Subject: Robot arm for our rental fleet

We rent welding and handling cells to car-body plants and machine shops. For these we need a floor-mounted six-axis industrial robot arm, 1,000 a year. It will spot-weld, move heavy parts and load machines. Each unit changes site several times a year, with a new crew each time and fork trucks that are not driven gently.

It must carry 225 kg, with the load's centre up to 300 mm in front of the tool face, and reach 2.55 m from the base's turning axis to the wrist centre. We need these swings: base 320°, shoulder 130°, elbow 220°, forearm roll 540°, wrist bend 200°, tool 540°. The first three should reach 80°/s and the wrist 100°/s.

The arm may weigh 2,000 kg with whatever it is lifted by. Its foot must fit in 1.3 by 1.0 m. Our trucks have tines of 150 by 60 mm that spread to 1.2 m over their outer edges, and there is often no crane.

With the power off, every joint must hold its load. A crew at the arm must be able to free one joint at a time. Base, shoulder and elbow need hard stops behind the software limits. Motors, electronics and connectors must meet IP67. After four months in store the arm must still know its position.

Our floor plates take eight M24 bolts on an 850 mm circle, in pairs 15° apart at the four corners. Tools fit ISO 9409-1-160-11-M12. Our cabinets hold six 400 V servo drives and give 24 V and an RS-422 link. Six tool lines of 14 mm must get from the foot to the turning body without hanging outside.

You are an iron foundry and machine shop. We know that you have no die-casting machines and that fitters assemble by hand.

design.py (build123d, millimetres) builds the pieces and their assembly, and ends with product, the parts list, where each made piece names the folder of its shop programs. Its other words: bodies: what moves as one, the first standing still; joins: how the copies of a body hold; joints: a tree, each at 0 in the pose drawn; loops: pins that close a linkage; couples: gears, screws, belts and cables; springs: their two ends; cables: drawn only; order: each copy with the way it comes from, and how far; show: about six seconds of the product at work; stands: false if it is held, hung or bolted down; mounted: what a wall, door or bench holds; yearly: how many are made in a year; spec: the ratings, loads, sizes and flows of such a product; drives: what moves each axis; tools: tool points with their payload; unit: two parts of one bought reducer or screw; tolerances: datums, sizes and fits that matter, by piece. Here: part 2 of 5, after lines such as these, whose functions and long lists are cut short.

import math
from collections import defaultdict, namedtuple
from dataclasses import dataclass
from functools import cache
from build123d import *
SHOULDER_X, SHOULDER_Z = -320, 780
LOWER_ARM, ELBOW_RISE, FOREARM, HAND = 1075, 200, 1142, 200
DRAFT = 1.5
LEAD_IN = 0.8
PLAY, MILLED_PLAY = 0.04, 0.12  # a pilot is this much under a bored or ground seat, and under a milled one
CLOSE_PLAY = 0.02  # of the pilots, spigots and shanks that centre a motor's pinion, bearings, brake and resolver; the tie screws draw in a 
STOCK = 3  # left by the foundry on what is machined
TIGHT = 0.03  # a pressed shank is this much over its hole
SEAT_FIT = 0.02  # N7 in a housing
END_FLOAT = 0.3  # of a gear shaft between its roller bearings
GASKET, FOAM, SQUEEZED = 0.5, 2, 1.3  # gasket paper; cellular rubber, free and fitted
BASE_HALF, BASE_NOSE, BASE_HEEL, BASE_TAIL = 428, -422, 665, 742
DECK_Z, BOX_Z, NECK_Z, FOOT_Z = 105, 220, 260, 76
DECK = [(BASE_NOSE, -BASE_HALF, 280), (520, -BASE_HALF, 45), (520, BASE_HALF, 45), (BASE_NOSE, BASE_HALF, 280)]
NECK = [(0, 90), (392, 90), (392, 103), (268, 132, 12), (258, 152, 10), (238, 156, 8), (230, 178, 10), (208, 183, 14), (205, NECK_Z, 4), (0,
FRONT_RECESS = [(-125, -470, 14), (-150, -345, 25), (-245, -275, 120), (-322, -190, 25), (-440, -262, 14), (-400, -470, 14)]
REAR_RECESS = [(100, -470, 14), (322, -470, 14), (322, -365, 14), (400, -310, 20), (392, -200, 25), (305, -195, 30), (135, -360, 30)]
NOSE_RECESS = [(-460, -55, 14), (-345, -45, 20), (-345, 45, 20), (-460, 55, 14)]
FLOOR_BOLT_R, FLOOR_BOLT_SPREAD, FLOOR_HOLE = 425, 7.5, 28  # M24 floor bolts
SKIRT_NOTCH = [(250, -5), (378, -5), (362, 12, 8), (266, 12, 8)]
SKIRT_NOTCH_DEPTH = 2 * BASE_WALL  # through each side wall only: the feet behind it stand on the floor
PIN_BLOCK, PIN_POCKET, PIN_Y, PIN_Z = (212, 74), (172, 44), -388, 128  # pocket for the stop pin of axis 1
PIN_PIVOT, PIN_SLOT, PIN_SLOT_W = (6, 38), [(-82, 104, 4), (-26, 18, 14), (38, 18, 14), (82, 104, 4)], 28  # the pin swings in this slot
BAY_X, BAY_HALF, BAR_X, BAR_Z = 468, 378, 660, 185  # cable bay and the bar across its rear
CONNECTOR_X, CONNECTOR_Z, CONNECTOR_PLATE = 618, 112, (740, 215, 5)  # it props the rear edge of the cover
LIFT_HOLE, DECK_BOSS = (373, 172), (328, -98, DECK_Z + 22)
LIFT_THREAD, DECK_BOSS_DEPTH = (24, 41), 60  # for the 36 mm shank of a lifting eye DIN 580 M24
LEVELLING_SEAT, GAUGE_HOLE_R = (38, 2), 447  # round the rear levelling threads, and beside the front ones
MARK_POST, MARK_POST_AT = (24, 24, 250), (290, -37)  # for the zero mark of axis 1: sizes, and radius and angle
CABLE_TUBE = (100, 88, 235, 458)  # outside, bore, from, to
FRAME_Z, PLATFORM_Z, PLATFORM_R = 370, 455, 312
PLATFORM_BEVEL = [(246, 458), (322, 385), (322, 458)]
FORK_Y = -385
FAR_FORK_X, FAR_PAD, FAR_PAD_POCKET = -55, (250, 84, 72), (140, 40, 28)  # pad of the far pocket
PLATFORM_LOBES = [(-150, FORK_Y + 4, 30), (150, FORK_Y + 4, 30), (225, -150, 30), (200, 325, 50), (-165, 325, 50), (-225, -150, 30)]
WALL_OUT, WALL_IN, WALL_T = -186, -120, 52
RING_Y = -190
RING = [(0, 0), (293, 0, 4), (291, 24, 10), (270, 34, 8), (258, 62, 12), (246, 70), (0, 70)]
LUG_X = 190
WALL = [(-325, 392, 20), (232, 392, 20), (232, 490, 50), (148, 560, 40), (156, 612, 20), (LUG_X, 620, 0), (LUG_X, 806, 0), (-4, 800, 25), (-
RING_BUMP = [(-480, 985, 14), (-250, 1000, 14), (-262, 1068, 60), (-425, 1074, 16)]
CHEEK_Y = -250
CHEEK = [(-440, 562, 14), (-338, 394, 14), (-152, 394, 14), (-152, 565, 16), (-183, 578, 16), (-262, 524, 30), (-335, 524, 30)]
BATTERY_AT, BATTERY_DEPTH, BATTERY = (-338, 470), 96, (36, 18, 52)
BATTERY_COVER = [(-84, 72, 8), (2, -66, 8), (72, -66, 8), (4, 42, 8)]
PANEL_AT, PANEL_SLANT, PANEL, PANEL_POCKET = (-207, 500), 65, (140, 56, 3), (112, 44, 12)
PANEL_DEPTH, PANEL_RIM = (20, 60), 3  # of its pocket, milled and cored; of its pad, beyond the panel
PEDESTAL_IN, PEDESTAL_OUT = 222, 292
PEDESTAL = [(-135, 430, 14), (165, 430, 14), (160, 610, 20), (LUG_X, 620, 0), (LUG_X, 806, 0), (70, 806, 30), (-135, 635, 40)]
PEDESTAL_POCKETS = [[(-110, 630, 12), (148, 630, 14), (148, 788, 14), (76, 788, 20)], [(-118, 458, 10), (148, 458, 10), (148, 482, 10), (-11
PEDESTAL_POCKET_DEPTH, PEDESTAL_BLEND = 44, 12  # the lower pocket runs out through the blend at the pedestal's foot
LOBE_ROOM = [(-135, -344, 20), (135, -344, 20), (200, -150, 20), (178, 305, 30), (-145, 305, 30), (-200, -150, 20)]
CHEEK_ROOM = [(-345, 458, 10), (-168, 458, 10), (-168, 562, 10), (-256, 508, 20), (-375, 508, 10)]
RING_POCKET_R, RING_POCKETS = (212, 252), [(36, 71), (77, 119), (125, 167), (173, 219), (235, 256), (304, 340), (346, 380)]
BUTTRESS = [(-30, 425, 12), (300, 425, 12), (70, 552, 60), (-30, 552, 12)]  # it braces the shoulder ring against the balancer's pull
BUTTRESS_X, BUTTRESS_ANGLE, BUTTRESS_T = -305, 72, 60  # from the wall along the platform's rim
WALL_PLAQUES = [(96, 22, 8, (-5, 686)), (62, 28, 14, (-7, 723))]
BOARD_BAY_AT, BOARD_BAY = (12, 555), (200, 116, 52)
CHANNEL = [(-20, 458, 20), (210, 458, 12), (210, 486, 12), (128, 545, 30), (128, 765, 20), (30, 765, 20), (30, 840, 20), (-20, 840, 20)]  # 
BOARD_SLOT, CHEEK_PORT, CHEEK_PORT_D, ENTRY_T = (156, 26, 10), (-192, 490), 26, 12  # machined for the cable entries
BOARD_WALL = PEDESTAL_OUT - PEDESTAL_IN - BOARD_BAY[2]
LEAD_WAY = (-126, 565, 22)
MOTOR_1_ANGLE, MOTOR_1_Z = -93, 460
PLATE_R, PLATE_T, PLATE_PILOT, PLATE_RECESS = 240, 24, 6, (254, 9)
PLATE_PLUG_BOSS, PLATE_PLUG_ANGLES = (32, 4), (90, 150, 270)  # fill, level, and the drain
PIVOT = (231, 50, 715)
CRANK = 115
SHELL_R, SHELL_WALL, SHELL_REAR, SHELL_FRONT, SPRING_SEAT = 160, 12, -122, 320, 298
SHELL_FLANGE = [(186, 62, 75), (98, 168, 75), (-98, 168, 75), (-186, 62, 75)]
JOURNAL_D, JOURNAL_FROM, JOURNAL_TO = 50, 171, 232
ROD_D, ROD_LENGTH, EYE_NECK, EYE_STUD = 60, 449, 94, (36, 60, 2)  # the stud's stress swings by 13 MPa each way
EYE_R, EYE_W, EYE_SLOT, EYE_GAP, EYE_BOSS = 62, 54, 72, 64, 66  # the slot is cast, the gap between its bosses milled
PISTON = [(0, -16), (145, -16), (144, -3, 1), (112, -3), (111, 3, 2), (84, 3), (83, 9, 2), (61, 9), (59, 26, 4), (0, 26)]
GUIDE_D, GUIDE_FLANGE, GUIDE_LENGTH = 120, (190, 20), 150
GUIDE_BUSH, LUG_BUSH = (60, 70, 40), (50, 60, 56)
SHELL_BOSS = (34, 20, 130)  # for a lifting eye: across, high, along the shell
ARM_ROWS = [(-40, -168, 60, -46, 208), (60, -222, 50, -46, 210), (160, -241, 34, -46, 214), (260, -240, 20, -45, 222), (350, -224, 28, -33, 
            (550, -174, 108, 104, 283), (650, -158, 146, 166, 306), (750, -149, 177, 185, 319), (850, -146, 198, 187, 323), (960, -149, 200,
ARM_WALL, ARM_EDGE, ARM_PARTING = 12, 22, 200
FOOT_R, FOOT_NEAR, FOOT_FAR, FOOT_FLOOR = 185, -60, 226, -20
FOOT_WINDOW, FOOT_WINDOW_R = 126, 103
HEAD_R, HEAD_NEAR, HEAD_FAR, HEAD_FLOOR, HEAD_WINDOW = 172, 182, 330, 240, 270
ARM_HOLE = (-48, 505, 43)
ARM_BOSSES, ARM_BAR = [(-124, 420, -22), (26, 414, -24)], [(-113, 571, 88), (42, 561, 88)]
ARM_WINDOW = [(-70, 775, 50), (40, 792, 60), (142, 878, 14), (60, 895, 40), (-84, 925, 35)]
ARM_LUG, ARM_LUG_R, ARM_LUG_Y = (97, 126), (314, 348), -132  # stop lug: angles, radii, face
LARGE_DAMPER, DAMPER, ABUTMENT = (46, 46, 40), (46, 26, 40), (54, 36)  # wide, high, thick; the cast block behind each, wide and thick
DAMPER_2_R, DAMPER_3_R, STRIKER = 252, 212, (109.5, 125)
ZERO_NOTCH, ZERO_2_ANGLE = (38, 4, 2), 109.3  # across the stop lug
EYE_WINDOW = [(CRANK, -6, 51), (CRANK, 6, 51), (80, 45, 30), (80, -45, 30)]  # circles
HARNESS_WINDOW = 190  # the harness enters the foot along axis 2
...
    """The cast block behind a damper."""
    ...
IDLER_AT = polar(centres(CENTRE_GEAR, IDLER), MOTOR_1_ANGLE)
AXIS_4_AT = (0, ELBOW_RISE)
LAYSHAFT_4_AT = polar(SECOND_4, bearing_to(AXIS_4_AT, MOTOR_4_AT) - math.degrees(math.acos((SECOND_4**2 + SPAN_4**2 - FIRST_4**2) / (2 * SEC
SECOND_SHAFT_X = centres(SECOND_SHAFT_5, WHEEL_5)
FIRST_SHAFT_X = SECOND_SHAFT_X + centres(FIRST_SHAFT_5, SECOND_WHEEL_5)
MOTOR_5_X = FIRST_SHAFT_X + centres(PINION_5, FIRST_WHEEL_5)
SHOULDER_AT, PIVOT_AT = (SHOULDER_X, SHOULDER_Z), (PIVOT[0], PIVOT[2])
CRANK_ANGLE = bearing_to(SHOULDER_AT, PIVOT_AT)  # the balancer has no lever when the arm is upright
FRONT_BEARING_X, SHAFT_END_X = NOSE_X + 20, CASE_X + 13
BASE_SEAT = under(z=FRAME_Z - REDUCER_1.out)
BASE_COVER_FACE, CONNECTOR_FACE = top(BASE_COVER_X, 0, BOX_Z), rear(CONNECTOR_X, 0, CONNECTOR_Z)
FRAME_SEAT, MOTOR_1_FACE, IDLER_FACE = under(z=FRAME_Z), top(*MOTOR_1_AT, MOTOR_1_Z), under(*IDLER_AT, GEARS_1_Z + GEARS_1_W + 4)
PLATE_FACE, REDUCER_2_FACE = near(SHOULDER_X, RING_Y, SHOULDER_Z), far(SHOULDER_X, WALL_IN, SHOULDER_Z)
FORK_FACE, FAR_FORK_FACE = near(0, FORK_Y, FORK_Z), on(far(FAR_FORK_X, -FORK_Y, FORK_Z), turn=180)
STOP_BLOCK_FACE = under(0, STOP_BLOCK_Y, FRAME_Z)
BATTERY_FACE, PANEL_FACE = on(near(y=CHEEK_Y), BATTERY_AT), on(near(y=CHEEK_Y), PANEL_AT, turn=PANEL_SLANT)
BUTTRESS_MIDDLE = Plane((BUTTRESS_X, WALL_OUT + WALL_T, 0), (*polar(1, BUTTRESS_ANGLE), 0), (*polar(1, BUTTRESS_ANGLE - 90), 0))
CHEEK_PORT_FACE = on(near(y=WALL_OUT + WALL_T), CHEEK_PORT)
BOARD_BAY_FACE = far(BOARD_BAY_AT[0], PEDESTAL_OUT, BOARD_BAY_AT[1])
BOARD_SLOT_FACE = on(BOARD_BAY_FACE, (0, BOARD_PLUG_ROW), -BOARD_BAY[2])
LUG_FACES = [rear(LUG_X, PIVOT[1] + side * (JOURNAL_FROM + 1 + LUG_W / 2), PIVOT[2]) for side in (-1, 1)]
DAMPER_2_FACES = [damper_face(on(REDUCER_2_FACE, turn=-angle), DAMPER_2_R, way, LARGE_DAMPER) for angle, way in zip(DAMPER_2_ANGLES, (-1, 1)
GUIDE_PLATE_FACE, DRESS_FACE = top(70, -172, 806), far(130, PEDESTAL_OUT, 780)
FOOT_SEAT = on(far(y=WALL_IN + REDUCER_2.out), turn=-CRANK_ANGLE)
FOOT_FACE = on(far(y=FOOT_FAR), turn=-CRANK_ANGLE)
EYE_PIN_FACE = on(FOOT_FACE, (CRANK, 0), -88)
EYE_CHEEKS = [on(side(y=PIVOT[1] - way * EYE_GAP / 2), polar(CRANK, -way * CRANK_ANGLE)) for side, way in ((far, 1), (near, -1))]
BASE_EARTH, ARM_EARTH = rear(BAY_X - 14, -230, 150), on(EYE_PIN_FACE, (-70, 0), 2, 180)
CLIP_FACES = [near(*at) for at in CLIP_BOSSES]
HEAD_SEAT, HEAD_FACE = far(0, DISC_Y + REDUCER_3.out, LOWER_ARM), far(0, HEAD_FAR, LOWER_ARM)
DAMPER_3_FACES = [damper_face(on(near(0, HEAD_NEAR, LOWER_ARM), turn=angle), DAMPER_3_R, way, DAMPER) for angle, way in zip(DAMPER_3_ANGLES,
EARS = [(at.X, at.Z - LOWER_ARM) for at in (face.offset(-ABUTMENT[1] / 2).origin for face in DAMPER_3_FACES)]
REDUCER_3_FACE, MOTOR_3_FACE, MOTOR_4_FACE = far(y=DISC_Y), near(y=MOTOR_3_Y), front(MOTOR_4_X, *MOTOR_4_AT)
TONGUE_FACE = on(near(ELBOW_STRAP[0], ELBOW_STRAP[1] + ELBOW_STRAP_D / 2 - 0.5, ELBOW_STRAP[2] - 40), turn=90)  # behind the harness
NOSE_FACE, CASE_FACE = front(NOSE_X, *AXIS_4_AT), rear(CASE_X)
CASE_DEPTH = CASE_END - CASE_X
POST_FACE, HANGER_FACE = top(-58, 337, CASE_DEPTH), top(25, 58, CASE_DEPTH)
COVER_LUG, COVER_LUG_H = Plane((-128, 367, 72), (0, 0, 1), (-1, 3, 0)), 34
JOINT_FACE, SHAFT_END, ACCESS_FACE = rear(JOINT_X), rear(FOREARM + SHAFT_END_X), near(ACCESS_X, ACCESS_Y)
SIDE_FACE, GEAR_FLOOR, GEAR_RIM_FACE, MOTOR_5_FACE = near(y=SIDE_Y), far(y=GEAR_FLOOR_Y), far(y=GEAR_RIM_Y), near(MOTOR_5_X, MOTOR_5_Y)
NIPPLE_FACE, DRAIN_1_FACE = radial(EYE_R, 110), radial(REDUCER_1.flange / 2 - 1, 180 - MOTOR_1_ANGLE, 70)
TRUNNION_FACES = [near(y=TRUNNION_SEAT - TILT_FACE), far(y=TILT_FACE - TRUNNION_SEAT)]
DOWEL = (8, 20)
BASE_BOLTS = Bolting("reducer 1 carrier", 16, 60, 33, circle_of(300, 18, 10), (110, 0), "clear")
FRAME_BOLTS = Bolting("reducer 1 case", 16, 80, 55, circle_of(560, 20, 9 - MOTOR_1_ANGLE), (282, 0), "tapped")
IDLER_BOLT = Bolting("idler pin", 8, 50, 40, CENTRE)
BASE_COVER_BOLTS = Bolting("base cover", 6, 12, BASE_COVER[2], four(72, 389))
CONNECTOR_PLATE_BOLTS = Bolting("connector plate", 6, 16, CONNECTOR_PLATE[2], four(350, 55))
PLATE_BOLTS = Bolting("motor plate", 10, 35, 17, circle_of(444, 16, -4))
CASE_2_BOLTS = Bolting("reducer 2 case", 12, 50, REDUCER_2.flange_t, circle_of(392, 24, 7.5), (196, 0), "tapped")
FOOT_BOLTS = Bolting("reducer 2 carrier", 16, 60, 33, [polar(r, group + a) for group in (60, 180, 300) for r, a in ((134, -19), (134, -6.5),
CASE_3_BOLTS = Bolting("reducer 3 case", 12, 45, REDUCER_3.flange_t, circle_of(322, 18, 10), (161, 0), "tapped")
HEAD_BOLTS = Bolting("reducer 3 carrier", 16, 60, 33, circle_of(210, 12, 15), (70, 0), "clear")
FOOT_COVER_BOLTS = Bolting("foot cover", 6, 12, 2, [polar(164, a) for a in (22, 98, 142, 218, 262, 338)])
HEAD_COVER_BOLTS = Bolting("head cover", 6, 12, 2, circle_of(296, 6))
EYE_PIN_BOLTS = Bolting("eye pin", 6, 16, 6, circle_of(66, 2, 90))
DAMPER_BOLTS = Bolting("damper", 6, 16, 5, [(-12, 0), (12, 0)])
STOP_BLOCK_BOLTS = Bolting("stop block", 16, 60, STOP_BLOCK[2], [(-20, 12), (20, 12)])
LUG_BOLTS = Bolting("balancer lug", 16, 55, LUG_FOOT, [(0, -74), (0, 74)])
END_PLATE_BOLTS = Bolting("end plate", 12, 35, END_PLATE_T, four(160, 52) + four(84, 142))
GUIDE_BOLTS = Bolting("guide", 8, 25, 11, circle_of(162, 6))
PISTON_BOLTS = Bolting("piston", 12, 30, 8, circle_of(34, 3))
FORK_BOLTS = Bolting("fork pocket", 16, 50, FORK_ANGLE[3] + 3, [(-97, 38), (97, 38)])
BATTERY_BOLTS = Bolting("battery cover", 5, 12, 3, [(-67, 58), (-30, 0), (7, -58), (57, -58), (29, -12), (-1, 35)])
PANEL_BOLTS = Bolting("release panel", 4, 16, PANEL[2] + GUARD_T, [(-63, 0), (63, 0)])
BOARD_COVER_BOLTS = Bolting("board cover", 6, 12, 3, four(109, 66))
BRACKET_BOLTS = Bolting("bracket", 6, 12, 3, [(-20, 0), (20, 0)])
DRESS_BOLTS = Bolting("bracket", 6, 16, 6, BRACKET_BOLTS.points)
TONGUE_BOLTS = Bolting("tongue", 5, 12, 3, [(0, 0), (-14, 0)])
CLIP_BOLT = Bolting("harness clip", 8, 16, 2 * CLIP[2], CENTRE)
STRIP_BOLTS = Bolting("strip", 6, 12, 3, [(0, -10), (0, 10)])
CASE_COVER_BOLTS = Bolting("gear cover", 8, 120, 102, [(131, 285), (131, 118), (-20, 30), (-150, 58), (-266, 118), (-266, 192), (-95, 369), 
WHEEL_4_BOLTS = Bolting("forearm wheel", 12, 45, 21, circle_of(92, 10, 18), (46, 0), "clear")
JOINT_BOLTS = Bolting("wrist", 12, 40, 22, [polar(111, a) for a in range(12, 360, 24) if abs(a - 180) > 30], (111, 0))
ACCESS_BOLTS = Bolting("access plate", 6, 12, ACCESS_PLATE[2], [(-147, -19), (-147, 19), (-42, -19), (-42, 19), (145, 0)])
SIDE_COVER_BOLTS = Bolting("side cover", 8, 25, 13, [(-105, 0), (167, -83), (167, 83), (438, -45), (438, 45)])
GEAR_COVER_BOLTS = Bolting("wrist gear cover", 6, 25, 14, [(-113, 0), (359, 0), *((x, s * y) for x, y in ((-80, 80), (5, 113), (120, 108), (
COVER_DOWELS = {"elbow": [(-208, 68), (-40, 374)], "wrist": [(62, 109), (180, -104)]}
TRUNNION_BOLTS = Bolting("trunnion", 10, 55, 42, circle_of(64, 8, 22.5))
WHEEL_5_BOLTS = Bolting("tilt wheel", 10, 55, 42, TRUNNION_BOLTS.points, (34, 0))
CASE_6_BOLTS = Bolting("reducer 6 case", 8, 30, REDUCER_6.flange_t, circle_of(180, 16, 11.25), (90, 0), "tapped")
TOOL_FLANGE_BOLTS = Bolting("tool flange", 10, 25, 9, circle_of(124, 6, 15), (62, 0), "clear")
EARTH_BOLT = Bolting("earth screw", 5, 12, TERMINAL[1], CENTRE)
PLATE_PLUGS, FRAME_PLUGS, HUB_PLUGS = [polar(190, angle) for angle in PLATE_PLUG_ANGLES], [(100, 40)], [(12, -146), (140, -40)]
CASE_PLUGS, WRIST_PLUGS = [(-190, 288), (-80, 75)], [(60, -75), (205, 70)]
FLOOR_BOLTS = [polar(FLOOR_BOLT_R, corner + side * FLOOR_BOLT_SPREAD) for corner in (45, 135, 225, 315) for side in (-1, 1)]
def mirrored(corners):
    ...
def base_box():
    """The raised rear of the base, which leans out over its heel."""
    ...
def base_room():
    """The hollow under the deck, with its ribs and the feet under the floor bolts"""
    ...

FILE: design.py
@cache
def base_casting():
    with BuildPart() as base:
        add(pad(rounded(DECK), top(), DECK_Z, 18))
        add(turned(NECK))
        for corners in (*mirrored(FRONT_RECESS), *mirrored(REAR_RECESS), NOSE_RECESS):
            remove(pad(grown(rounded(corners), 10), top(z=FOOT_Z + 60), -60, 8, 10))
        add(base_box())
        add(pad(oblong(*PIN_BLOCK, 16, (0, PIN_Y)), top(z=60), PIN_Z - 60, 7))
        add(pad(oblong(72, 70, 12, (-10, PIN_Y + 55)), top(z=95), PIN_Z - 99, 6))
        blend(base, 6)
        remove(pad(oblong(*PIN_POCKET, 14, (0, PIN_Y)), top(z=PIN_Z), -38, 5))
        add(boss(56, top(*DECK_BOSS), 34, 3))
        blend(base, 3)
        add(pad(oblong(*MARK_POST[:2], 6, (MARK_POST_AT[0], 0)), on(top(z=DECK_Z), turn=MARK_POST_AT[1]), MARK_POST[2] - DECK_Z, 2, 1))
        blend(base, 6)
        remove(base_room(), prism(rounded(PIN_SLOT), near(y=PIN_Y + PIN_SLOT_W / 2), PIN_SLOT_W))
        # The cable bay is open above, below and behind; two webs carry the connector plate.
        remove(prism(oblong(CONNECTOR_X - 20 - BAY_X, 2 * BAY_HALF, 14, ((CONNECTOR_X - 20 + BAY_X) / 2, 0)), top(), BOX_Z))
        remove(prism(rounded([(BAY_X - 22, -30, 14), (CONNECTOR_X - 24, -30, 14), (CONNECTOR_X - 24, BOX_Z - 24, 14), (BAY_X - 22, BOX_Z - 24, 14)]), near(y=BASE_HALF - 22), 2 * BASE_HALF - 44))
        remove(*(prism(oblong(84, 38, 14, (BAY_X - 50, y)), top(z=DECK_Z - 10), BOX_Z - DECK_Z - 18, 8) for y in (2 - BAY_HALF, BAY_HALF - 2)))
        remove(prism(oblong(80, 2 * BAY_HALF - 90, 5, (CONNECTOR_X - 10, 0)), top(), BOX_Z))
        remove(prism(rounded([(CONNECTOR_X, -5), (800, -5), (800, BAR_Z), (BAR_X, BAR_Z, 8), (BAR_X, BOX_Z + 5), (CONNECTOR_X, BOX_Z + 5)]), near(y=BAY_HALF), 2 * BAY_HALF))
        remove(*(prism(rounded(SKIRT_NOTCH), near(y=side * (BASE_HALF + 5)), side * SKIRT_NOTCH_DEPTH) for side in (-1, 1)))
        add(boss(24, BASE_EARTH, 12))
    return base.part


BASE_CUTS = [
    Seat("reducer seat", top(z=NECK_Z), [(milled(REDUCER_1.carrier), NECK_Z - BASE_SEAT.origin.Z), (CABLE_TUBE[0], NECK_Z - CABLE_TUBE[2]), (CABLE_TUBE[1], 42)]),
    *BASE_BOLTS.clear(BASE_SEAT, 4),
    Holes("floor bolt holes", top(z=FOOT_Z - 2), FLOOR_BOLTS, FLOOR_HOLE, FOOT_Z - 1.5, counterbore=(50, 3)),
    tapped("front levelling threads", top(z=FOOT_Z), [polar(FLOOR_BOLT_R, angle) for angle in (135, 225)], 12, 24),
    tapped("rear levelling threads", top(z=FOOT_Z - LEVELLING_SEAT[1]), [polar(FLOOR_BOLT_R, angle) for angle in (45, 315)], 12, 24, counterbore=LEVELLING_SEAT),
    Holes("gauge holes", top(z=FOOT_Z), [polar(GAUGE_HOLE_R, angle) for angle in (135, 225)], 10, 12),
    tapped("rear lifting thread", top(*DECK_BOSS), CENTRE, *LIFT_THREAD),
    *BASE_COVER_BOLTS.tapped(BASE_COVER_FACE),
    *EARTH_BOLT.tapped(BASE_EARTH),
    *CONNECTOR_PLATE_BOLTS.tapped(CONNECTOR_FACE),
    *(Holes("lifting recess", side(LIFT_HOLE[0], y, LIFT_HOLE[1]), CENTRE, 25, 22, point=JOBBER_POINT) for side, y in ((near, -BASE_HALF), (far, BASE_HALF))),
    Holes("stop pin pivot", near(y=-BASE_HALF), [PIN_PIVOT], 22, 72),
    tapped("pin cover thread", top(-30, -338, PIN_Z - 4), CENTRE, 8, 12),
    zero_mark(radial(MARK_POST_AT[0] + MARK_POST[0] / 2 - 2, MARK_POST_AT[1], MARK_POST[2] - 10)),
    Holes("side holes", near(y=-BASE_HALF), [(26, 52), (6, 11), (613, 76)], 6, 14),
]


def make_base():
    return machined(base_casting(), BASE_CUTS)


# ======== Frame

BATTERY_MOUTH, PANEL_MOUTH = grown(rounded([(x, y, 22) for x, y, _ in BATTERY_COVER]), -14), oblong(*PANEL_POCKET)
BOARD_MOUTH, BOARD_LID = oblong(*BOARD_BAY[:2], 14), oblong(BOARD_BAY[0] + 38, BOARD_BAY[1] + 36, 10)


def wall(corners, plane, height):
    """An upright of the frame, whose edge is rounded but for the seat of the balancer's lug."""
    with BuildPart() as upright:
        add(prism(rounded([(x + 40 * (not r), z, r or 12) for x, z, r in corners]), plane, height, 9))
        remove(prism(oblong(100, 260, 1, (LUG_X + 50, PIVOT[2])), plane, height))
    return upright.part


@cache
def frame_casting():
    with BuildPart() as frame:
        add(pad(disc(2 * PLATFORM_R), top(z=FRAME_Z), PLATFORM_Z - FRAME_Z))
        add(pad(rounded(PLATFORM_LOBES), top(z=FRAME_Z), PLATFORM_Z - FRAME_Z))
        fillet(frame.faces().sort_by(Axis.Z)[-1].edges(), 10)
        add(prism(oblong(250, 66, 8, (0, 34)), FORK_FACE, -30))
        far_pad = top(FAR_FORK_X, -FORK_Y - FAR_PAD[1] / 2, FRAME_Z)
        add(prism(oblong(*FAR_PAD[:2], 8), far_pad, FAR_PAD[2], 4))
        remove(prism(oblong(*FAR_PAD_POCKET[:2], 10, (0, 6)), far_pad.offset(FAR_PAD[2]), -FAR_PAD_POCKET[2], 6))
        add(prism(oblong(LARGE.flats + 4, LARGE.flats + 4, 14), MOTOR_1_FACE, -30))
        add(wall(WALL, near(y=WALL_OUT + WALL_T), WALL_T))
        blend(frame, 12)
        add(wall(PEDESTAL, near(y=PEDESTAL_IN), PEDESTAL_IN - PEDESTAL_OUT))
        blend(frame, PEDESTAL_BLEND)
        add([prism(rounded(BUTTRESS), BUTTRESS_MIDDLE, side * BUTTRESS_T / 2, 10) for side in (1, -1)])
        blend(frame, 10)
        remove(prism(rounded(PLATFORM_BEVEL), near(y=PLATFORM_R), 2 * PLATFORM_R))
        add(turned(RING, flipped(REDUCER_2_FACE)))
        blend(frame, 6)
        add(pad(rounded(RING_BUMP), near(y=WALL_IN - 4), 36, 8))
        blend(frame, 3)
        add(pad(rounded(CHEEK), near(y=WALL_IN - 18), WALL_IN - 18 - CHEEK_Y, 5))
        add(prism(grown(oblong(*PANEL[:2], PANEL[1] / 2), PANEL_RIM), PANEL_FACE, CHEEK_Y - WALL_OUT - 10))
        # Pads for dress-pack brackets, and the rib behind the motor
        add(pad(oblong(40, 330, 12, (113, 635)), near(y=WALL_OUT + 5), 15, 5))
        blend(frame, 4)
        add(pad(oblong(44, 96, 20, (-62, 802)), near(y=WALL_OUT + 20), 22, 4))
        add(boss(36, near(-116, WALL_OUT - 2, 620), 20))
        add(boss(26, near(159, WALL_OUT - 6, 775), 12))
        blend(frame, 3)
        add(boss(84, near(172, WALL_OUT - 14, 478), 30, 12))
        add(prism(oblong(70, 22, 4), GUIDE_PLATE_FACE, -30))
        add([pad(oblong(*plaque), near(y=WALL_OUT), 3, 1.5) for plaque in WALL_PLAQUES])
        add([abutment(face, LARGE_DAMPER) for face in DAMPER_2_FACES])
        # Gear chamber of axis 1, cable ways and the bays for boards and battery
        chamber = IDLER_FACE.origin.Z - 2 - FRAME_Z
        remove(pad(disc(REDUCER_1.body - 16), top(z=FRAME_Z), chamber + 8, 8), pad(disc(tip(IDLER) + 12, IDLER_AT), top(z=GEARS_1_Z - 3), GEARS_1_W + 9, 4))
        remove(*(prism(disc(36, polar(REDUCER_2.body / 2, angle)), PLATE_FACE, -16, 4) for angle in PLATE_PLUG_ANGLES))  # oil ways behind the plugs of axis 2
        remove(*(prism(outline, top(z=FRAME_Z + 39), chamber - 34) for outline in (disc(2 * PLATFORM_R - 78, (-19, 0)), rounded(LOBE_ROOM))))
        add([pad(oblong(156, 18, 9, (218, 0)), on(top(z=FRAME_Z + chamber + 9), turn=angle), -40) for angle in range(-30, 211, 60)])
        add(boss(44, IDLER_FACE.offset(2), 12, 1))
        remove(prism(rounded(CHANNEL), near(y=WALL_IN), 40, 10), prism([LEAD_WAY], near(y=WALL_IN), 70), prism(rounded(CHEEK_ROOM), near(y=WALL_OUT + WALL_T - ENTRY_T), 84, 6))
        remove(prism(disc(CHEEK_PORT_D - 2 * STOCK), CHEEK_PORT_FACE, 20))
        remove(*(prism(rounded(corners), near(y=PEDESTAL_IN - PEDESTAL_BLEND), -PEDESTAL_BLEND - PEDESTAL_POCKET_DEPTH, 6) for corners in PEDESTAL_POCKETS))
        remove(*(prism(sector(RING_POCKET_R, angles, 8), near(SHOULDER_X, WALL_IN, SHOULDER_Z), 42, 6) for angles in RING_POCKETS))
        remove(prism(BATTERY_MOUTH, BATTERY_FACE, -BATTERY_DEPTH, 4))
        remove(prism(grown(PANEL_MOUTH, -STOCK), PANEL_FACE, -PANEL_DEPTH[1], 4))
        remove(prism(BOARD_MOUTH, BOARD_BAY_FACE, -BOARD_BAY[2], 5))
        remove(prism(grown(oblong(*BOARD_SLOT), -STOCK), BOARD_SLOT_FACE, -BOARD_WALL))
    return frame.part


def mounting(size):
    return Bolting("motor", size.bolt, 30, FLANGE_T, circle_of(size.circle, 4, 45))


def motor_seat(size, plane, depth):
    return [Seat("motor seat", plane, [(size.pilot, PILOT_H + PILOT_GAP), (SHAFT_WAY, depth)]), *mounting(size).tapped(plane)]


FRAME_CUTS = [
    Seat("reducer 1 seat", FRAME_SEAT, [(milled(REDUCER_1.body), REDUCER_1.back + 1)]),
    *FRAME_BOLTS.tapped(FRAME_SEAT),
    Spot("idler face", IDLER_FACE, 50, 3),
    Seat("idler pin seat", IDLER_FACE, [(IDLER_PIN_D - TIGHT, IDLER_SEAT)]),
    *IDLER_BOLT.tapped(IDLER_FACE.offset(-IDLER_SEAT)),
    Seat("cable tube seal seat", top(z=PLATFORM_Z), [(SEALS[100][1], SEALS[100][2]), (CABLE_TUBE[0] + 4, 30)]),
    *motor_seat(LARGE, MOTOR_1_FACE, MOTOR_1_Z - GEARS_1_Z + 3),
    oil_ports(top(z=PLATFORM_Z - 1), FRAME_PLUGS, 30),
    Seat("reducer 2 seat", REDUCER_2_FACE, [(REDUCER_2.body, WALL_IN - RING_Y)]),
    *CASE_2_BOLTS.tapped(REDUCER_2_FACE),
    *PLATE_BOLTS.tapped(PLATE_FACE),
    *(cut for face in DAMPER_2_FACES for cut in DAMPER_BOLTS.tapped(face)),
    *(cut for face in LUG_FACES for cut in LUG_BOLTS.tapped(face)),
    *FORK_BOLTS.tapped(FORK_FACE),
    *FORK_BOLTS.tapped(FAR_FORK_FACE),
    *STOP_BLOCK_BOLTS.tapped(STOP_BLOCK_FACE),
    *BATTERY_BOLTS.tapped(BATTERY_FACE),
    *PANEL_BOLTS.tapped(PANEL_FACE),
    Pocket("release board pocket", PANEL_FACE, PANEL_POCKET, PANEL_DEPTH[0]),
    Pocket("cable entry slot", BOARD_SLOT_FACE, BOARD_SLOT, BOARD_WALL + 2),
    Seat("cable entry port", flipped(CHEEK_PORT_FACE), [(CHEEK_PORT_D, ENTRY_T + 2)]),
    *BOARD_COVER_BOLTS.tapped(BOARD_BAY_FACE),
    *BRACKET_BOLTS.tapped(GUIDE_PLATE_FACE),
    *DRESS_BOLTS.tapped(DRESS_FACE),
    tapped("rib threads", near(y=WALL_OUT - 10), [(113, 780), (113, 731)], 12, 20),
    tapped("pad threads", near(y=WALL_OUT - 2), [(-62, 828), (-62, 777), (-116, 620)], 12, 20),
    tapped("boss thread", near(159, WALL_OUT - 6, 775), CENTRE, 8, 12),
    tapped("boss thread", near(160, WALL_OUT, 638), CENTRE, 8, 12),
    tapped("calibration thread", near(y=WALL_IN - 40), [polar(288, ZERO_2_ANGLE, SHOULDER_AT)], 8, 12),
    zero_mark(radial(PLATFORM_R, MARK_POST_AT[1], FRAME_Z + 10)),
]


def make_frame():
    return machined(frame_casting(), FRAME_CUTS)


@cache
def motor_plate_casting():
    with BuildPart() as cover:
        add(pad(disc(2 * PLATE_R), top(), PLATE_T, 5))
        for at in PLATE_BOLTS.points:
            remove(pad(oblong(60, 30, 15, (15, 0)), on(top(z=PLATE_T), at, turn=bearing_to((0, 0), at)), PLATE_BOLTS.grip + 1 - PLATE_T, 0, 15))
        add(turned(stepped(-PLATE_PILOT, [(REDUCER_2.body - CLOSE_PLAY, 1)], LEAD_IN)))
        add([boss(PLATE_PLUG_BOSS[0], top(*at, PLATE_T + PLATE_PLUG_BOSS[1]), PLATE_PLUG_BOSS[1], 2) for at in PLATE_PLUGS])
    return cover.part


MOTOR_2_FACE = top(z=PLATE_T - PLATE_RECESS[1])
MOTOR_PLATE_CUTS = [
    Seat("motor recess", top(z=PLATE_T), [PLATE_RECESS, (LARGE.pilot, PLATE_RECESS[1] + PILOT_H + PILOT_GAP)]),
    Seat("shaft way", under(z=-PLATE_PILOT), [(SHAFT_WAY, 17)]),
    *mounting(LARGE).tapped(MOTOR_2_FACE),
    *PLATE_BOLTS.clear(sunk=2),
    o_ring_groove(PLATE_O_RING, under()),
    oil_ports(top(z=PLATE_T + PLATE_PLUG_BOSS[1] - 1), PLATE_PLUGS, 31),
]


def make_motor_plate():
    return machined(motor_plate_casting(), MOTOR_PLATE_CUTS)


# ======== Lower arm

def arm_body(inset=0, rows=ARM_ROWS):
    """The curved box girder, or what lies so far inside its skin."""
    with BuildPart() as girder:
        loft([top(z=z) * sketch(oblong(x1 - x0 - 2 * inset, y1 - y0 - 2 * inset, ARM_EDGE - inset / 2, ((x0 + x1) / 2, (y0 + y1) / 2))) for z, x0, x1, y0, y1 in rows])
    return girder.part


def arm_room():
    """The hollow of girder, foot and head, less the walls on the reducers and the cheeks for the balancer's eye"""
    with BuildPart() as room:
        add(arm_body(ARM_WALL, ARM_ROWS[1:]))
        remove(prism(disc(2 * FOOT_R - 6), far(y=FOOT_FLOOR), -60), prism(disc(2 * HEAD_R - 6), far(0, HEAD_FLOOR, LOWER_ARM), -80))
        add(prism(disc(2 * FOOT_R - 32), far(y=FOOT_FLOOR), FOOT_FAR - 18 - FOOT_FLOOR))
        add(prism(disc(HEAD_WINDOW), HEAD_FACE, HEAD_FLOOR - HEAD_FAR))
        remove(prism(oblong(182, 96, 48, (43, 0)), EYE_PIN_FACE.offset(2), -200), prism(oblong(60, 24, 12, (-18, 0)), ARM_EARTH, -22))
        remove(*(boss(CLIP_BOSS_D, face, 24, 2) for face in CLIP_FACES))
    return room.part

@cache
def lower_arm_casting():
    with BuildPart() as arm:
        add(arm_body())
        add(turned([(0, FOOT_NEAR), (FOOT_R, FOOT_NEAR, 6), (FOOT_R, FOOT_FAR, 8), (0, FOOT_FAR)], far()))
        blend(arm, 12)
        ears = [(*at, 36) for at in EARS]
        add(prism(disc(2 * HEAD_R), near(0, HEAD_NEAR + 10, LOWER_ARM), HEAD_NEAR + 10 - HEAD_FAR, 4))
        add(prism([(0, 0, HEAD_R + 3), *ears], near(0, HEAD_NEAR, LOWER_ARM), -36, 8))
        add(pad(sector(ARM_LUG_R, ARM_LUG, 9), near(y=-25), -25 - ARM_LUG_Y, 5))
        blend(arm, 6)
        add(pad(sector((ARM_LUG_R[0] - 18, ARM_LUG_R[0] + 10), (ARM_LUG[0] + 0.5, ARM_LUG[1] - 0.5), 9), near(y=-35), 77, 5))
        add(pad(sector((DAMPER_2_R - 26, ARM_LUG_R[0] - 4), STRIKER, 6), near(y=-35), 80, 3))
        add([abutment(face, DAMPER) for face in DAMPER_3_FACES])
        for x, z, y in ARM_BOSSES:
            add(boss(32, near(x, y, z), 42))
            blend(arm, 6)
        add(pad([(x, z, 17) for x, z, _ in ARM_BAR], near(y=ARM_BAR[0][2] + 52), 52, 4))
        blend(arm, 6)
        remove(arm_room(), prism(sector((DAMPER_2_R + 2, ARM_LUG_R[1] - 20), (ARM_LUG[0] + 7, ARM_LUG[1] - 4), 12), near(y=-20), 72, 8))
        remove(prism([ARM_HOLE], near(y=-20), -160), prism(rounded(ARM_WINDOW), near(y=150), -85))
        # Windows for the reducer's screws, the slot for the balancer's eye and the harness's way in
        remove(*(prism(disc(FOOT_WINDOW, polar(FOOT_WINDOW_R, angle)), FOOT_FACE, -40) for angle in (60, 180, 300)))
        slot = rounded([(CRANK - EYE_R - 8, -200, 5), (250, -200, 5), (250, 190, 5), (CRANK - EYE_R + 12, 190, 5), (CRANK - EYE_R - 8, 60, 60)])
        remove(prism(slot, on(near(y=PIVOT[1] + EYE_SLOT / 2), turn=CRANK_ANGLE), EYE_SLOT))
        add([turned([(0, 0), (EYE_BOSS / 2, 0), (EYE_BOSS / 2 + 9, -5), (0, -5)], cheek) for cheek in EYE_CHEEKS])
        remove(prism(EYE_WINDOW, FOOT_FACE, -40))
        remove(prism(disc(HARNESS_WINDOW), FOOT_FACE, -40))
    return arm.part


LOWER_ARM_CUTS = [
    Seat("reducer 2 seat", near(y=FOOT_NEAR), [(milled(REDUCER_2.carrier), FOOT_SEAT.origin.Y - FOOT_NEAR)]),
    Seat("reducer 3 seat", near(0, HEAD_NEAR, LOWER_ARM), [(REDUCER_3.body + 6, 18), (milled(REDUCER_3.carrier), HEAD_SEAT.origin.Y - HEAD_NEAR)]),
    *FOOT_BOLTS.clear(FOOT_SEAT, 4),
    *HEAD_BOLTS.clear(HEAD_SEAT, 4),
    Spot("eye pin face", EYE_PIN_FACE, 82, 3),
    Seat("eye pin seat", EYE_PIN_FACE, [(BEARINGS["22210"][0], 146)]),
    *EYE_PIN_BOLTS.tapped(EYE_PIN_FACE),
    *EARTH_BOLT.tapped(ARM_EARTH),
    *(cut for face in CLIP_FACES for cut in CLIP_BOLT.tapped(face)),
    *FOOT_COVER_BOLTS.tapped(FOOT_FACE),
    *HEAD_COVER_BOLTS.tapped(HEAD_FACE),
    *(cut for face in DAMPER_3_FACES for cut in DAMPER_BOLTS.tapped(face)),
    *(tapped("dress-pack thread", near(x, y, z), CENTRE, 12, 18) for x, z, y in ARM_BOSSES + ARM_BAR),
    Pocket("zero notch", on(near(y=ARM_LUG_Y), polar(sum(ARM_LUG_R) / 2, ZERO_2_ANGLE), turn=ZERO_2_ANGLE), ZERO_NOTCH, 1),
    zero_mark(on(near(0, HEAD_NEAR, LOWER_ARM), EARS[0], DAMPER[1] + 3)),
]


def make_lower_arm():
    return machined(lower_arm_casting(), LOWER_ARM_CUTS)


# ======== Elbow housing

def input_tube():
    """It reaches from the wall of motor 3 to the reducer; a cone leads the input gear's bearing into its seat"""
    (outside, bore), (root, end), cored = (d / 2 for d in INPUT_TUBE), INPUT_TUBE_Y, BEARINGS["6006"][1] / 2 - STOCK
    with BuildPart() as tube:
        add(turned([(bore, root), (outside + 8, root), (outside, root + 10, 8), (outside, end, 3), (cored, end), (cored, INPUT_BEARING_Y), (bore, INPUT_BEARING_Y - 12, 6)], far()))
        remove(prism(oblong(*OIL_WINDOW), on(top(z=-outside), turn=90), 2 * outside))
    return tube.part


@cache
def elbow_housing_casting():
    with BuildPart() as housing:
        add(turned(BARREL, rear(0, *AXIS_4_AT)))
        add(turned([(0, -4), (DISC_R, -4, 14), (DISC_R - 3, DISC_Y, 4), (0, DISC_Y)], far()))
        blend(housing, 6)
        add(turned(HUB, near()))
        add(prism(oblong(LARGE.flats + 4, LARGE.flats + 4, 14), MOTOR_3_FACE, -72))
        add(pad(rounded(DISC_NOSE), near(y=DISC_Y - 6), DISC_Y + 2, 12))
        add(pad(rounded(STOP_NOSE), near(y=DISC_Y - 12), -62, 4))
        add(pad(rounded(GUSSET), near(y=100), 92, 12))
        add(pad(oblong(66, 40, 12, (-70, -128)), near(), 26, 5))
        blend(housing, 6)
        add(pad(oblong(54, 26, 10), on(near(), (82, -148), turn=24), 20, 4))
        add(pad(rounded(GEAR_CASE), CASE_FACE, -26, 10))
        add(pad(CASE_BULGE, CASE_FACE.offset(-10), -44, 22, 6))
        add(prism(oblong(SMALL.flats + 4, SMALL.flats + 4, 14), MOTOR_4_FACE, -20))
        for at in LOAD_PADS:
            add(pad(oblong(40, 40, 10, at), top(z=270), LOAD_PAD_Z - 270, 3))
            blend(housing, 6)
        for at in HUB_PLUGS:
            add(boss(32, on(near(y=-25), at), 22))
            blend(housing, 6)
        add(boss(26, top(50, -40, 326), 30))
        blend(housing, 6)
        add([boss(24, near(-25, -130, 262), 30), pad(oblong(36, 22, 11, (-7, 0)), TONGUE_FACE.offset(-30), 30, 3)])
        remove(prism(disc(2 * TUBE[-1][0] + 14), NOSE_FACE, 50), prism(oblong(SMALL.flats + 14, SMALL.flats + 14, 26), MOTOR_4_FACE, 50))
        # Hollows of barrel, hub, disc and gusset
        remove(prism(disc(BARREL_BORE), NOSE_FACE, NOSE_X - CASE_X))
        remove(turned(BARREL_ROOM, rear(0, -8, ELBOW_RISE)))
        remove(prism(oblong(190, 170, 80, (0, -10)), near(y=30), 78, 12))
        remove(prism(rounded(DISC_ROOM), near(y=92), 78, 12), *(prism(oblong(60, 64, 20, (x, 92)), near(y=95), 30, 8) for x in (-122, 128)))
        remove(prism(oblong(230, 190, 90, (0, -20)), near(y=DISC_Y), 60))
        add(input_tube())
    return housing.part


ELBOW_HOUSING_CUTS = [
    Spot("reducer 3 face", REDUCER_3_FACE, REDUCER_3.flange + 6, 9, REDUCER_3.body - 8),
    Seat("reducer 3 seat", REDUCER_3_FACE, [(REDUCER_3.body, REDUCER_3.back + 1)]),
    Seat("input bearing seat", far(y=INPUT_TUBE_Y[1]), [(BEARINGS["6006"][1] + SEAT_FIT, 22)]),
    *CASE_3_BOLTS.tapped(REDUCER_3_FACE),
    *motor_seat(LARGE, MOTOR_3_FACE, 28),
    *motor_seat(SMALL, MOTOR_4_FACE, CASE_X - MOTOR_4_X),
    Seat("front bearing seat", NOSE_FACE, [(SEALS[170][1], SEALS[170][2]), (HOUSED["32928"][0], FRONT_BEARING_X - NOSE_X + BEARINGS["32928"][2]), (176, 58)]),
    Seat("rear bearing seat", on(CASE_FACE, AXIS_4_AT), [HOUSED["32924"]]),
    roller_seat(on(CASE_FACE, LAYSHAFT_4_AT)),
    *CASE_COVER_BOLTS.tapped(CASE_FACE),
    Holes("cover dowels", CASE_FACE, COVER_DOWELS["elbow"], DOWEL[0], DOWEL[1] / 2, reamed=True),
    oil_ports(near(y=-24), HUB_PLUGS, 44),
    tapped("load pad threads", top(z=LOAD_PAD_Z), LOAD_PADS, 12, 20),
    *TONGUE_BOLTS.tapped(TONGUE_FACE),
    tapped("clamp thread", near(-25, -130, 262), CENTRE, 8, 12),
    tapped("pad side threads", near(y=-82), [(x, LOAD_PAD_Z - 12) for x, y in LOAD_PADS if y < 0], 6, 8),
    *(tapped("dress-pack thread", near(*at), CENTRE, 10, 10) for at in DISC_THREADS),
    zero_mark(Plane(near().location * radial(DISC_R - 2, bearing_to((0, 0), EARS[0]), 12 - DISC_Y).location)),
    zero_mark(top(NOSE_X + 7, 0, ELBOW_RISE + 122)),
]


def make_elbow_housing():
    return machined(elbow_housing_casting(), ELBOW_HOUSING_CUTS)


@cache
def gear_cover_casting():
    with BuildPart() as room:
        add(pad(grown(rounded(GEAR_CASE), -CASE_WALL), top(z=GASKET), CASE_DEPTH - CASE_WALL - 3, 14))
        remove(*(prism(disc(24, at), top(), CASE_DEPTH) for at in CASE_COVER_BOLTS.points))
        remove(*(prism(disc(22, at), top(), CASE_DEPTH) for at in COVER_DOWELS["elbow"]))
        remove(boss(76, under(*LAYSHAFT_4_AT, LAYSHAFT_4_SPAN), 50), boss(36, under(*MOTOR_4_AT, LAYSHAFT_4_SPAN), 50))
        remove(*(boss(36, flipped(face.offset(-20)), 16) for face in (POST_FACE, HANGER_FACE)))
    with BuildPart() as cover:
        add(pad(rounded(GEAR_CASE), top(z=GASKET), CASE_DEPTH - GASKET, 24))
        add(pad(oblong(46, 44, 9), COVER_LUG, COVER_LUG_H, 4))
        blend(cover, 6)
        remove(room.part)
    return cover.part


GEAR_COVER_CUTS = [
    roller_seat(under(*LAYSHAFT_4_AT, LAYSHAFT_4_SPAN), END_FLOAT, 14),
    Holes("pinion bearing seat", under(*MOTOR_4_AT, LAYSHAFT_4_SPAN), CENTRE, BEARINGS["HK1512"][1] - TIGHT, BEARINGS["HK1512"][2] + END_FLOAT, reamed=True),
    Seat("sleeve seal seat", top(*AXIS_4_AT, CASE_DEPTH), [SEALS[60][1:], (SLEEVE[0] + 4, 14)]),
    *CASE_COVER_BOLTS.clear(sunk=28),
    Holes("cover dowels", flipped(top(z=GASKET)), [(x, -y) for x, y in COVER_DOWELS["elbow"]], DOWEL[0] + 0.02, DOWEL[1] / 2 + 1, reamed=True),
    oil_ports(top(z=CASE_DEPTH - 1), CASE_PLUGS, 15),
    *STRIP_BOLTS.tapped(POST_FACE),
    *STRIP_BOLTS.tapped(HANGER_FACE),
]


def make_gear_cover():
    return machined(gear_cover_casting(), GEAR_COVER_CUTS)


# ======== Forearm and wrist

# Seal land, front journal, waist and rear journal, as (diameter, up to)
FOREARM_STEPS = [(SEALS[170][0], FOREARM + FRONT_BEARING_X - 3), (156, FOREARM + FRONT_BEARING_X), (BEARINGS["32928"][0] + TIGHT, FOREARM + FRONT_BEARING_X + 36),
                 (126, FOREARM + CASE_X - 34), (BEARINGS["32924"][0] + TIGHT, FOREARM + SHAFT_END_X)]


@cache
def forearm_casting():
    with BuildPart() as tube:
        spigot = stepped(JOINT_X - 6, [(JOINT_PILOT - MILLED_PLAY, JOINT_X)], LEAD_IN)[:3]
        add(turned([*spigot, (spigot[-1][0], JOINT_X), *TUBE, (FOREARM_STEPS[0][0] / 2, TUBE[-1][1]), *stepped(TUBE[-1][1], FOREARM_STEPS)[3:]], rear()))
        add(pad(oblong(420, 84, 20, (15, 0)), ACCESS_FACE.offset(-28), 28, 4, 8))
        add(pad(oblong(34, COVER_TAIL[1] + 2, 10, (JOINT_X + 17.5, 0)), near(y=-92), -92 - SIDE_Y + COVER_TAIL[2] - 2, 6))
        remove(turned(TUBE_ROOM, rear()))
        remove(prism(oblong(*ACCESS_WINDOW, ACCESS_WINDOW[1] / 2, (52, 0)), ACCESS_FACE, -45))
    return tube.part


FOREARM_CUTS = [*JOINT_BOLTS.clear(JOINT_FACE), *WHEEL_4_BOLTS.tapped(SHAFT_END), *ACCESS_BOLTS.tapped(ACCESS_FACE)]
FOREARM_HOLES = [
    *(tapped("rim thread", Plane(JOINT_FACE.location * radial(JOINT_R, angle, 10).location), CENTRE, 8, 10) for angle in (144, 216)),
    Holes("drain", under(JOINT_X + 110, 0, -TUBE[2][0]), CENTRE, 8, 17),
    zero_mark(top(TUBE[-1][1] - 8, 0, TUBE[-1][0])),
]


def make_forearm():
    return machined(forearm_casting(), FOREARM_CUTS + FOREARM_HOLES)


COVER_RIM = rounded(both_sides(SIDE_COVER[0]))
TAIL = oblong(JOINT_X - 1 - COVER_TAIL[0], COVER_TAIL[1], 8, ((JOINT_X - 1 + COVER_TAIL[0]) / 2, 0))


@cache
def wrist_housing_casting():
    with BuildPart() as housing:
        loft([rear(x) * sketch(oblong(y1 - y0, 2 * half, r, ((y0 + y1) / 2, 0))) for x, y0, y1, half, r in WRIST_ROWS])
        add(turned([(0, 385), (112, 385), (120, 420, 40), (JOINT_R, 505, 40), (JOINT_R, JOINT_X), (0, JOINT_X)], rear()))
        blend(housing, 12)
        add(prism(COVER_RIM, SIDE_FACE, SIDE_Y + FORK_GAP, 12))
        add(prism(TAIL, SIDE_FACE, -25))
        add(prism(GEAR_ARM, GEAR_RIM_FACE, FORK_GAP - GEAR_RIM_Y, 16))
        blend(housing, 6)
        add(boss(2 * FORK_HUB_R - 4, far(y=-FORK_HUB_Y), 26, 5))
        add(boss(2 * FORK_HUB_R - 4, near(y=FORK_HUB_Y), 26, 5))
        add(pad(rounded(both_sides(HAUNCH)), near(y=HAUNCH_Y), FORK_GAP + HAUNCH_Y + 1, draft=-HAUNCH_SLOPE))
        # Gear room, motor pocket and the cables' way from the neck
        remove(prism(grown(GEAR_ARM, -GEAR_RIM), GEAR_RIM_FACE, GEAR_FLOOR_Y - GEAR_RIM_Y, 3))
        add([boss(SHAFT_5_BOSS[0], on(GEAR_FLOOR, (x, 0), SHAFT_5_BOSS[1]), 11, 1) for x in (SECOND_SHAFT_X, FIRST_SHAFT_X)])
        remove(prism(oblong(MOTOR_5_POCKET, MOTOR_5_POCKET, 28), on(SIDE_FACE, (MOTOR_5_X, 0)), SIDE_Y - MOTOR_5_Y - 4, 8))
        add(prism(oblong(SMALL.flats + 4, SMALL.flats + 4, 14), MOTOR_5_FACE, -8))
        remove(turned([(0, 370), (76, 370), (98, 440, 30), (98, 480, 10), (80, BULKHEAD_X, 6), (BULKHEAD_BORE / 2 - STOCK, BULKHEAD_X), (BULKHEAD_BORE / 2 - STOCK, BULKHEAD_X + ENTRY_T),
                       (80, BULKHEAD_X + ENTRY_T, 5), (80, JOINT_X), (0, JOINT_X)], rear()))
        remove(prism(WRIST_CABLE_WAY, SIDE_FACE, -90))
    return housing.part


def trunnion_bores(rise):
    return [(HOUSED["32918"][0], rise + BEARINGS["32918"][2]), (SEALS[90][1], rise + BEARINGS["32918"][2] + 9), (94, rise + GEAR_FLOOR_Y - FORK_HUB_Y)]


WRIST_HOUSING_CUTS = [
    Seat("forearm pilot", JOINT_FACE, [(JOINT_PILOT, 7)]),
    Seat("cable entry port", rear(BULKHEAD_X + ENTRY_T), [(BULKHEAD_BORE, ENTRY_T + 2)]),
    *JOINT_BOLTS.tapped(JOINT_FACE),
    Seat("near trunnion bearing seat", SIDE_FACE, trunnion_bores(-SIDE_Y - GEAR_FLOOR_Y)),
    Seat("far trunnion bearing seat", GEAR_FLOOR, trunnion_bores(0)),
    *(roller_seat(on(GEAR_FLOOR, (x, 0), SHAFT_5_BOSS[1])) for x in (SECOND_SHAFT_X, FIRST_SHAFT_X)),
    *motor_seat(SMALL, MOTOR_5_FACE, GEAR_FLOOR_Y - MOTOR_5_Y),
    *SIDE_COVER_BOLTS.tapped(SIDE_FACE),
    *GEAR_COVER_BOLTS.tapped(GEAR_RIM_FACE),
    Holes("cover dowels", GEAR_RIM_FACE, COVER_DOWELS["wrist"], DOWEL[0], DOWEL[1] / 2, reamed=True),
    zero_mark(front(-GEAR_ARM[0][2], FORK_GAP + 20)),
]


def make_wrist_housing():
    return machined(wrist_housing_casting(), WRIST_HOUSING_CUTS)


def cover_shell(inset=0):
    with BuildPart() as shell:
        crown = max(SIDE_COVER)
        loft([top(z=z - inset * z / crown) * sketch(grown(rounded(both_sides(half)), -inset * (1 - 0.6 * (z / crown) ** 2))) for z, half in SIDE_COVER.items()])
    return shell.part


@cache
def side_cover_casting():
    with BuildPart() as room:
        add(cover_shell(COVER_WALL))
        add(pad(rounded(both_sides(COVER_PANEL)), top(z=max(SIDE_COVER) - COVER_WALL - 1), 2.5, 0, 30))
        remove(*(pad(disc(25, at), top(z=-1), 60, draft=-DRAFT) for at in SIDE_COVER_BOLTS.points))
    with BuildPart() as cover:
        add(cover_shell())
        add(pad(TAIL, top(), COVER_TAIL[2], 6))
        blend(cover, 12)
        add(pad(rounded(both_sides(COVER_PANEL)), top(z=max(SIDE_COVER) - 1), 2.5, 0, 30))
        remove(room.part)
    return cover.part


SIDE_COVER_CUTS = [Holes("screw holes", top(z=SIDE_COVER_BOLTS.grip), SIDE_COVER_BOLTS.points, CLEARANCE[8], SIDE_COVER_BOLTS.grip + 1, counterbore=(18, 40))]


def make_side_cover():
    return machined(side_cover_casting(), SIDE_COVER_CUTS)


@cache
def tilt_housing_casting():
    with BuildPart() as housing:
        add(turned(TILT_BODY))
        for face in TRUNNION_FACES:
            add(boss(108, face.offset(TRUNNION_SEAT), 40, 2))
            remove(pad(disc(2 * FORK_HUB_R + 16), face.offset(TRUNNION_SEAT + 30), -30, 3, 5))
        remove(turned(TILT_ROOM))
    return housing.part


TILT_HOUSING_CUTS = [
    Seat("reducer 6 seat", top(z=TILT_FRONT), [(REDUCER_6.body, REDUCER_6.back + 1), (SEALS[28][1], REDUCER_6.back + 1 + SEALS[28][2]), (36, 36)]),
    Seat("stator seat", under(z=TILT_REAR), [(SMALL.stator, MOTOR_6_Z - STACK_Z - TILT_REAR), (SMALL.stator - STATOR_STEP, MOTOR_6.tube - SPIGOT_H),
                                             (BEARINGS["6006"][1] - SEAT_FIT, MOTOR_6.tube - SPIGOT_H + BEARINGS["6006"][2]), (46, MOTOR_6.tube + 10.5)]),
    *CASE_6_BOLTS.tapped(top(z=TILT_FRONT)),
    *(Seat("trunnion seat", face.offset(TRUNNION_SEAT), [(BEARINGS["32918"][0], TRUNNION_SEAT), *way]) for face, way in zip(TRUNNION_FACES, ([(TRUNNION_BORE, 36)], []))),
    *TRUNNION_BOLTS.tapped(TRUNNION_FACES[0]),
    *WHEEL_5_BOLTS.tapped(TRUNNION_FACES[1]),
]


def front_ties(size):
    return Bolting("front tie", size.tie, 25, 13, circle_of(2 * size.tie_r, 4, 45))


def rear_ties(size, shield=SHIELD_H):
    length = 5 * round(shield / 5) + 10
    return Bolting("rear tie", size.tie, length, length - 17, front_ties(size).points)


TILT_HOUSING_CUTS += rear_ties(SMALL).tapped(under(z=TILT_REAR))
TILT_MARK = zero_mark(far(0, TILT_BODY[-2][0], TILT_FRONT - 9))  # for axes 5 and 6


def make_tilt_housing():
    return machined(tilt_housing_casting(), [*TILT_HOUSING_CUTS, TILT_MARK])


@cache
def wrist_gear_cover_casting():
    with BuildPart() as cover:
        add(pad(GEAR_ARM, top(z=GASKET), WRIST_COVER_T[0] - GASKET, 3))
        add(pad(grown(GEAR_ARM, -GEAR_RIM), top(z=WRIST_COVER_T[0] - 1), WRIST_COVER_T[1] - WRIST_COVER_T[0] + 1, 6, 25))
        add(pad(disc(130), top(z=WRIST_COVER_T[1] - 1), 3, 0, 30))
    return cover.part


WRIST_GEAR_COVER_CUTS = [
    *(roller_seat(under(x, 0, GASKET), END_FLOAT) for x in (SECOND_SHAFT_X, FIRST_SHAFT_X)),
    Holes("cover dowels", under(z=GASKET), [(x, -y) for x, y in COVER_DOWELS["wrist"]], DOWEL[0] + 0.02, DOWEL[1] / 2 + 1, reamed=True),
    *GEAR_COVER_BOLTS.clear(sunk=4),
    oil_ports(top(z=WRIST_COVER_T[1] - 1), WRIST_PLUGS, 26),
]


def make_wrist_gear_cover():
    return machined(wrist_gear_cover_casting(), WRIST_GEAR_COVER_CUTS)


TOOL_FLANGE_PROFILE = [(19, 0), (REDUCER_6.carrier / 2, 0), (REDUCER_6.carrier / 2, -1.5), (REDUCER_6.carrier / 2 + 0.5, -2), (TOOL_FLANGE[0] / 2 - 1, -2), (TOOL_FLANGE[0] / 2, -1),
                       (TOOL_FLANGE[0] / 2, TOOL_FLANGE[1] - 1), (TOOL_FLANGE[0] / 2 - 1, TOOL_FLANGE[1]), (TOOL_RECESS[0] / 2 + LEAD_IN, TOOL_FLANGE[1]),
                       (TOOL_RECESS[0] / 2, TOOL_FLANGE[1] - LEAD_IN), (TOOL_RECESS[0] / 2, TOOL_FLANGE[1] - TOOL_RECESS[1]), (19, TOOL_FLANGE[1] - TOOL_RECESS[1]),
                       (19, TOOL_PLUG_Z), (0, TOOL_PLUG_Z), (0, 0.5), (19, 0.5)]
TOOL_FLANGE_CUTS = [
    tapped("tool threads", top(z=TOOL_FLANGE[1]), circle_of(TOOL_CIRCLE, 12)[1:], 12, TOOL_FLANGE[1] + 6),
    tapped("oil ports", top(z=TOOL_PLUG_Z), CENTRE, 16, TOOL_PLUG_Z + 4, FINE),
    Holes("tool dowel", top(z=TOOL_FLANGE[1]), circle_of(TOOL_CIRCLE, 12)[:1], 12, 14, reamed=True),
    *TOOL_FLANGE_BOLTS.clear(sunk=TOOL_FLANGE[1] - TOOL_FLANGE_BOLTS.grip),
]
TOOL_MARK = zero_mark(far(0, TOOL_FLANGE[0] / 2, 5))


def make_tool_flange():
    return machined(turned(TOOL_FLANGE_PROFILE), [*TOOL_FLANGE_CUTS, TOOL_MARK])


# ======== Balancer

SHELL_BOSS_FACE = rear(SHELL_R + SHELL_BOSS[1], 0, SHELL_BOSS[2])


@cache
def balancer_shell_casting():
    with BuildPart() as shell:
        add(turned([(0, SHELL_REAR), (SHELL_R, SHELL_REAR), (SHELL_R, SHELL_FRONT, 18), (0, SHELL_FRONT)]))
        add(pad(rounded(both_sides(SHELL_FLANGE)), top(z=SHELL_REAR), 50, 12))
        blend(shell, 12)
        for side in (near(), far()):
            add(boss(100, side.offset(JOURNAL_FROM), 24, 3))
            blend(shell, 6)
            add(turned(stepped(SHELL_R, [(JOURNAL_D - PLAY, JOURNAL_TO)], LEAD_IN), side))
        add(boss(SHELL_BOSS[0], SHELL_BOSS_FACE, SHELL_BOSS[1] + 4))
        remove(turned([(0, SHELL_REAR), (SHELL_R - SHELL_WALL, SHELL_REAR), (SHELL_R - SHELL_WALL, SPRING_SEAT, 4), (0, SPRING_SEAT)]))
    return shell.part


BALANCER_SHELL_CUTS = [Seat("guide seat", top(z=SHELL_FRONT), [(GUIDE_D, SHELL_FRONT - SPRING_SEAT)]), *GUIDE_BOLTS.tapped(top(z=SHELL_FRONT)), *END_PLATE_BOLTS.tapped(under(z=SHELL_REAR)),
                       tapped("lifting thread", SHELL_BOSS_FACE, CENTRE, 12, 21)]


def make_balancer_shell():
    return machined(balancer_shell_casting(), BALANCER_SHELL_CUTS)


def guide_casting():
    d, t = GUIDE_FLANGE
    return turned([(0, -GUIDE_LENGTH), (45, -GUIDE_LENGTH, 2), (50, -22, 3), *stepped(-22, [(GUIDE_D - MILLED_PLAY, 0)], LEAD_IN)[1:3], ((GUIDE_D - MILLED_PLAY) / 2, 0), (d / 2, 0), (d / 2 - 0.6, t, 3), (0, t)])


GUIDE_CUTS = [
    Seat("seal and bush seat", top(z=GUIDE_FLANGE[1]), [SEALS[60][1:], (GUIDE_BUSH[1], SEALS[60][2] + GUIDE_BUSH[2]), (ROD_D + 4, (GUIDE_FLANGE[1] + GUIDE_LENGTH) / 2)]),
    Seat("rear bush seat", under(z=-GUIDE_LENGTH), [GUIDE_BUSH[1:], (ROD_D + 4, (GUIDE_FLANGE[1] + GUIDE_LENGTH) / 2)]),
    *GUIDE_BOLTS.clear(sunk=GUIDE_FLANGE[1] - GUIDE_BOLTS.grip),
]


def make_guide():
    return machined(guide_casting(), GUIDE_CUTS)

PISTON_CUTS = [Seat("rod seat", top(z=PISTON[-1][1]), [(ROD_D + PLAY, PISTON[-1][1])]), *PISTON_BOLTS.clear(under(), 8)]
ROD_CUTS = [*PISTON_BOLTS.tapped(under()), tapped("stud thread", top(z=ROD_LENGTH), CENTRE, EYE_STUD[0], EYE_STUD[1] / 2 + 3, EYE_STUD[2])]


def make_piston():
    return machined(turned(PISTON), PISTON_CUTS)


def make_rod():
    return machined(turned(stepped(0, [(ROD_D, ROD_LENGTH)])), ROD_CUTS)


def both_ways(outline, width, edge):
    """A blank drafted both ways from its middle plane."""
    with BuildPart() as blank:
        for way in (1, -1):
            add(pad(outline, top(), way * width / 2, edge))
    return blank.part


@cache
def rod_eye_casting():
    with BuildPart() as eye:
        add(both_ways([(0, 0, EYE_R), (-EYE_NECK, 17, 10), (-EYE_NECK, -17, 10)], EYE_W, 4))
        split(bisect_by=rear(-EYE_NECK))
    return eye.part


EYE_BEARING_DEPTH = (EYE_W + BEARINGS["22210"][2]) / 2
ROD_EYE_CUTS = [Seat("bearing seat", top(z=EYE_W / 2), [(BEARINGS["22210"][1] - SEAT_FIT, EYE_BEARING_DEPTH), (SEALS[60][1], EYE_W)]), tapped("stud thread", front(-EYE_NECK), CENTRE, EYE_STUD[0], EYE_STUD[1] / 2 + 3, EYE_STUD[2]),
                Holes("grease way", NIPPLE_FACE, CENTRE, 6, 19, 8, PITCH[6])]


def make_rod_eye():
    return machined(rod_eye_casting(), ROD_EYE_CUTS)


LUG_SEAT = rear(LUG_X - PIVOT[0])
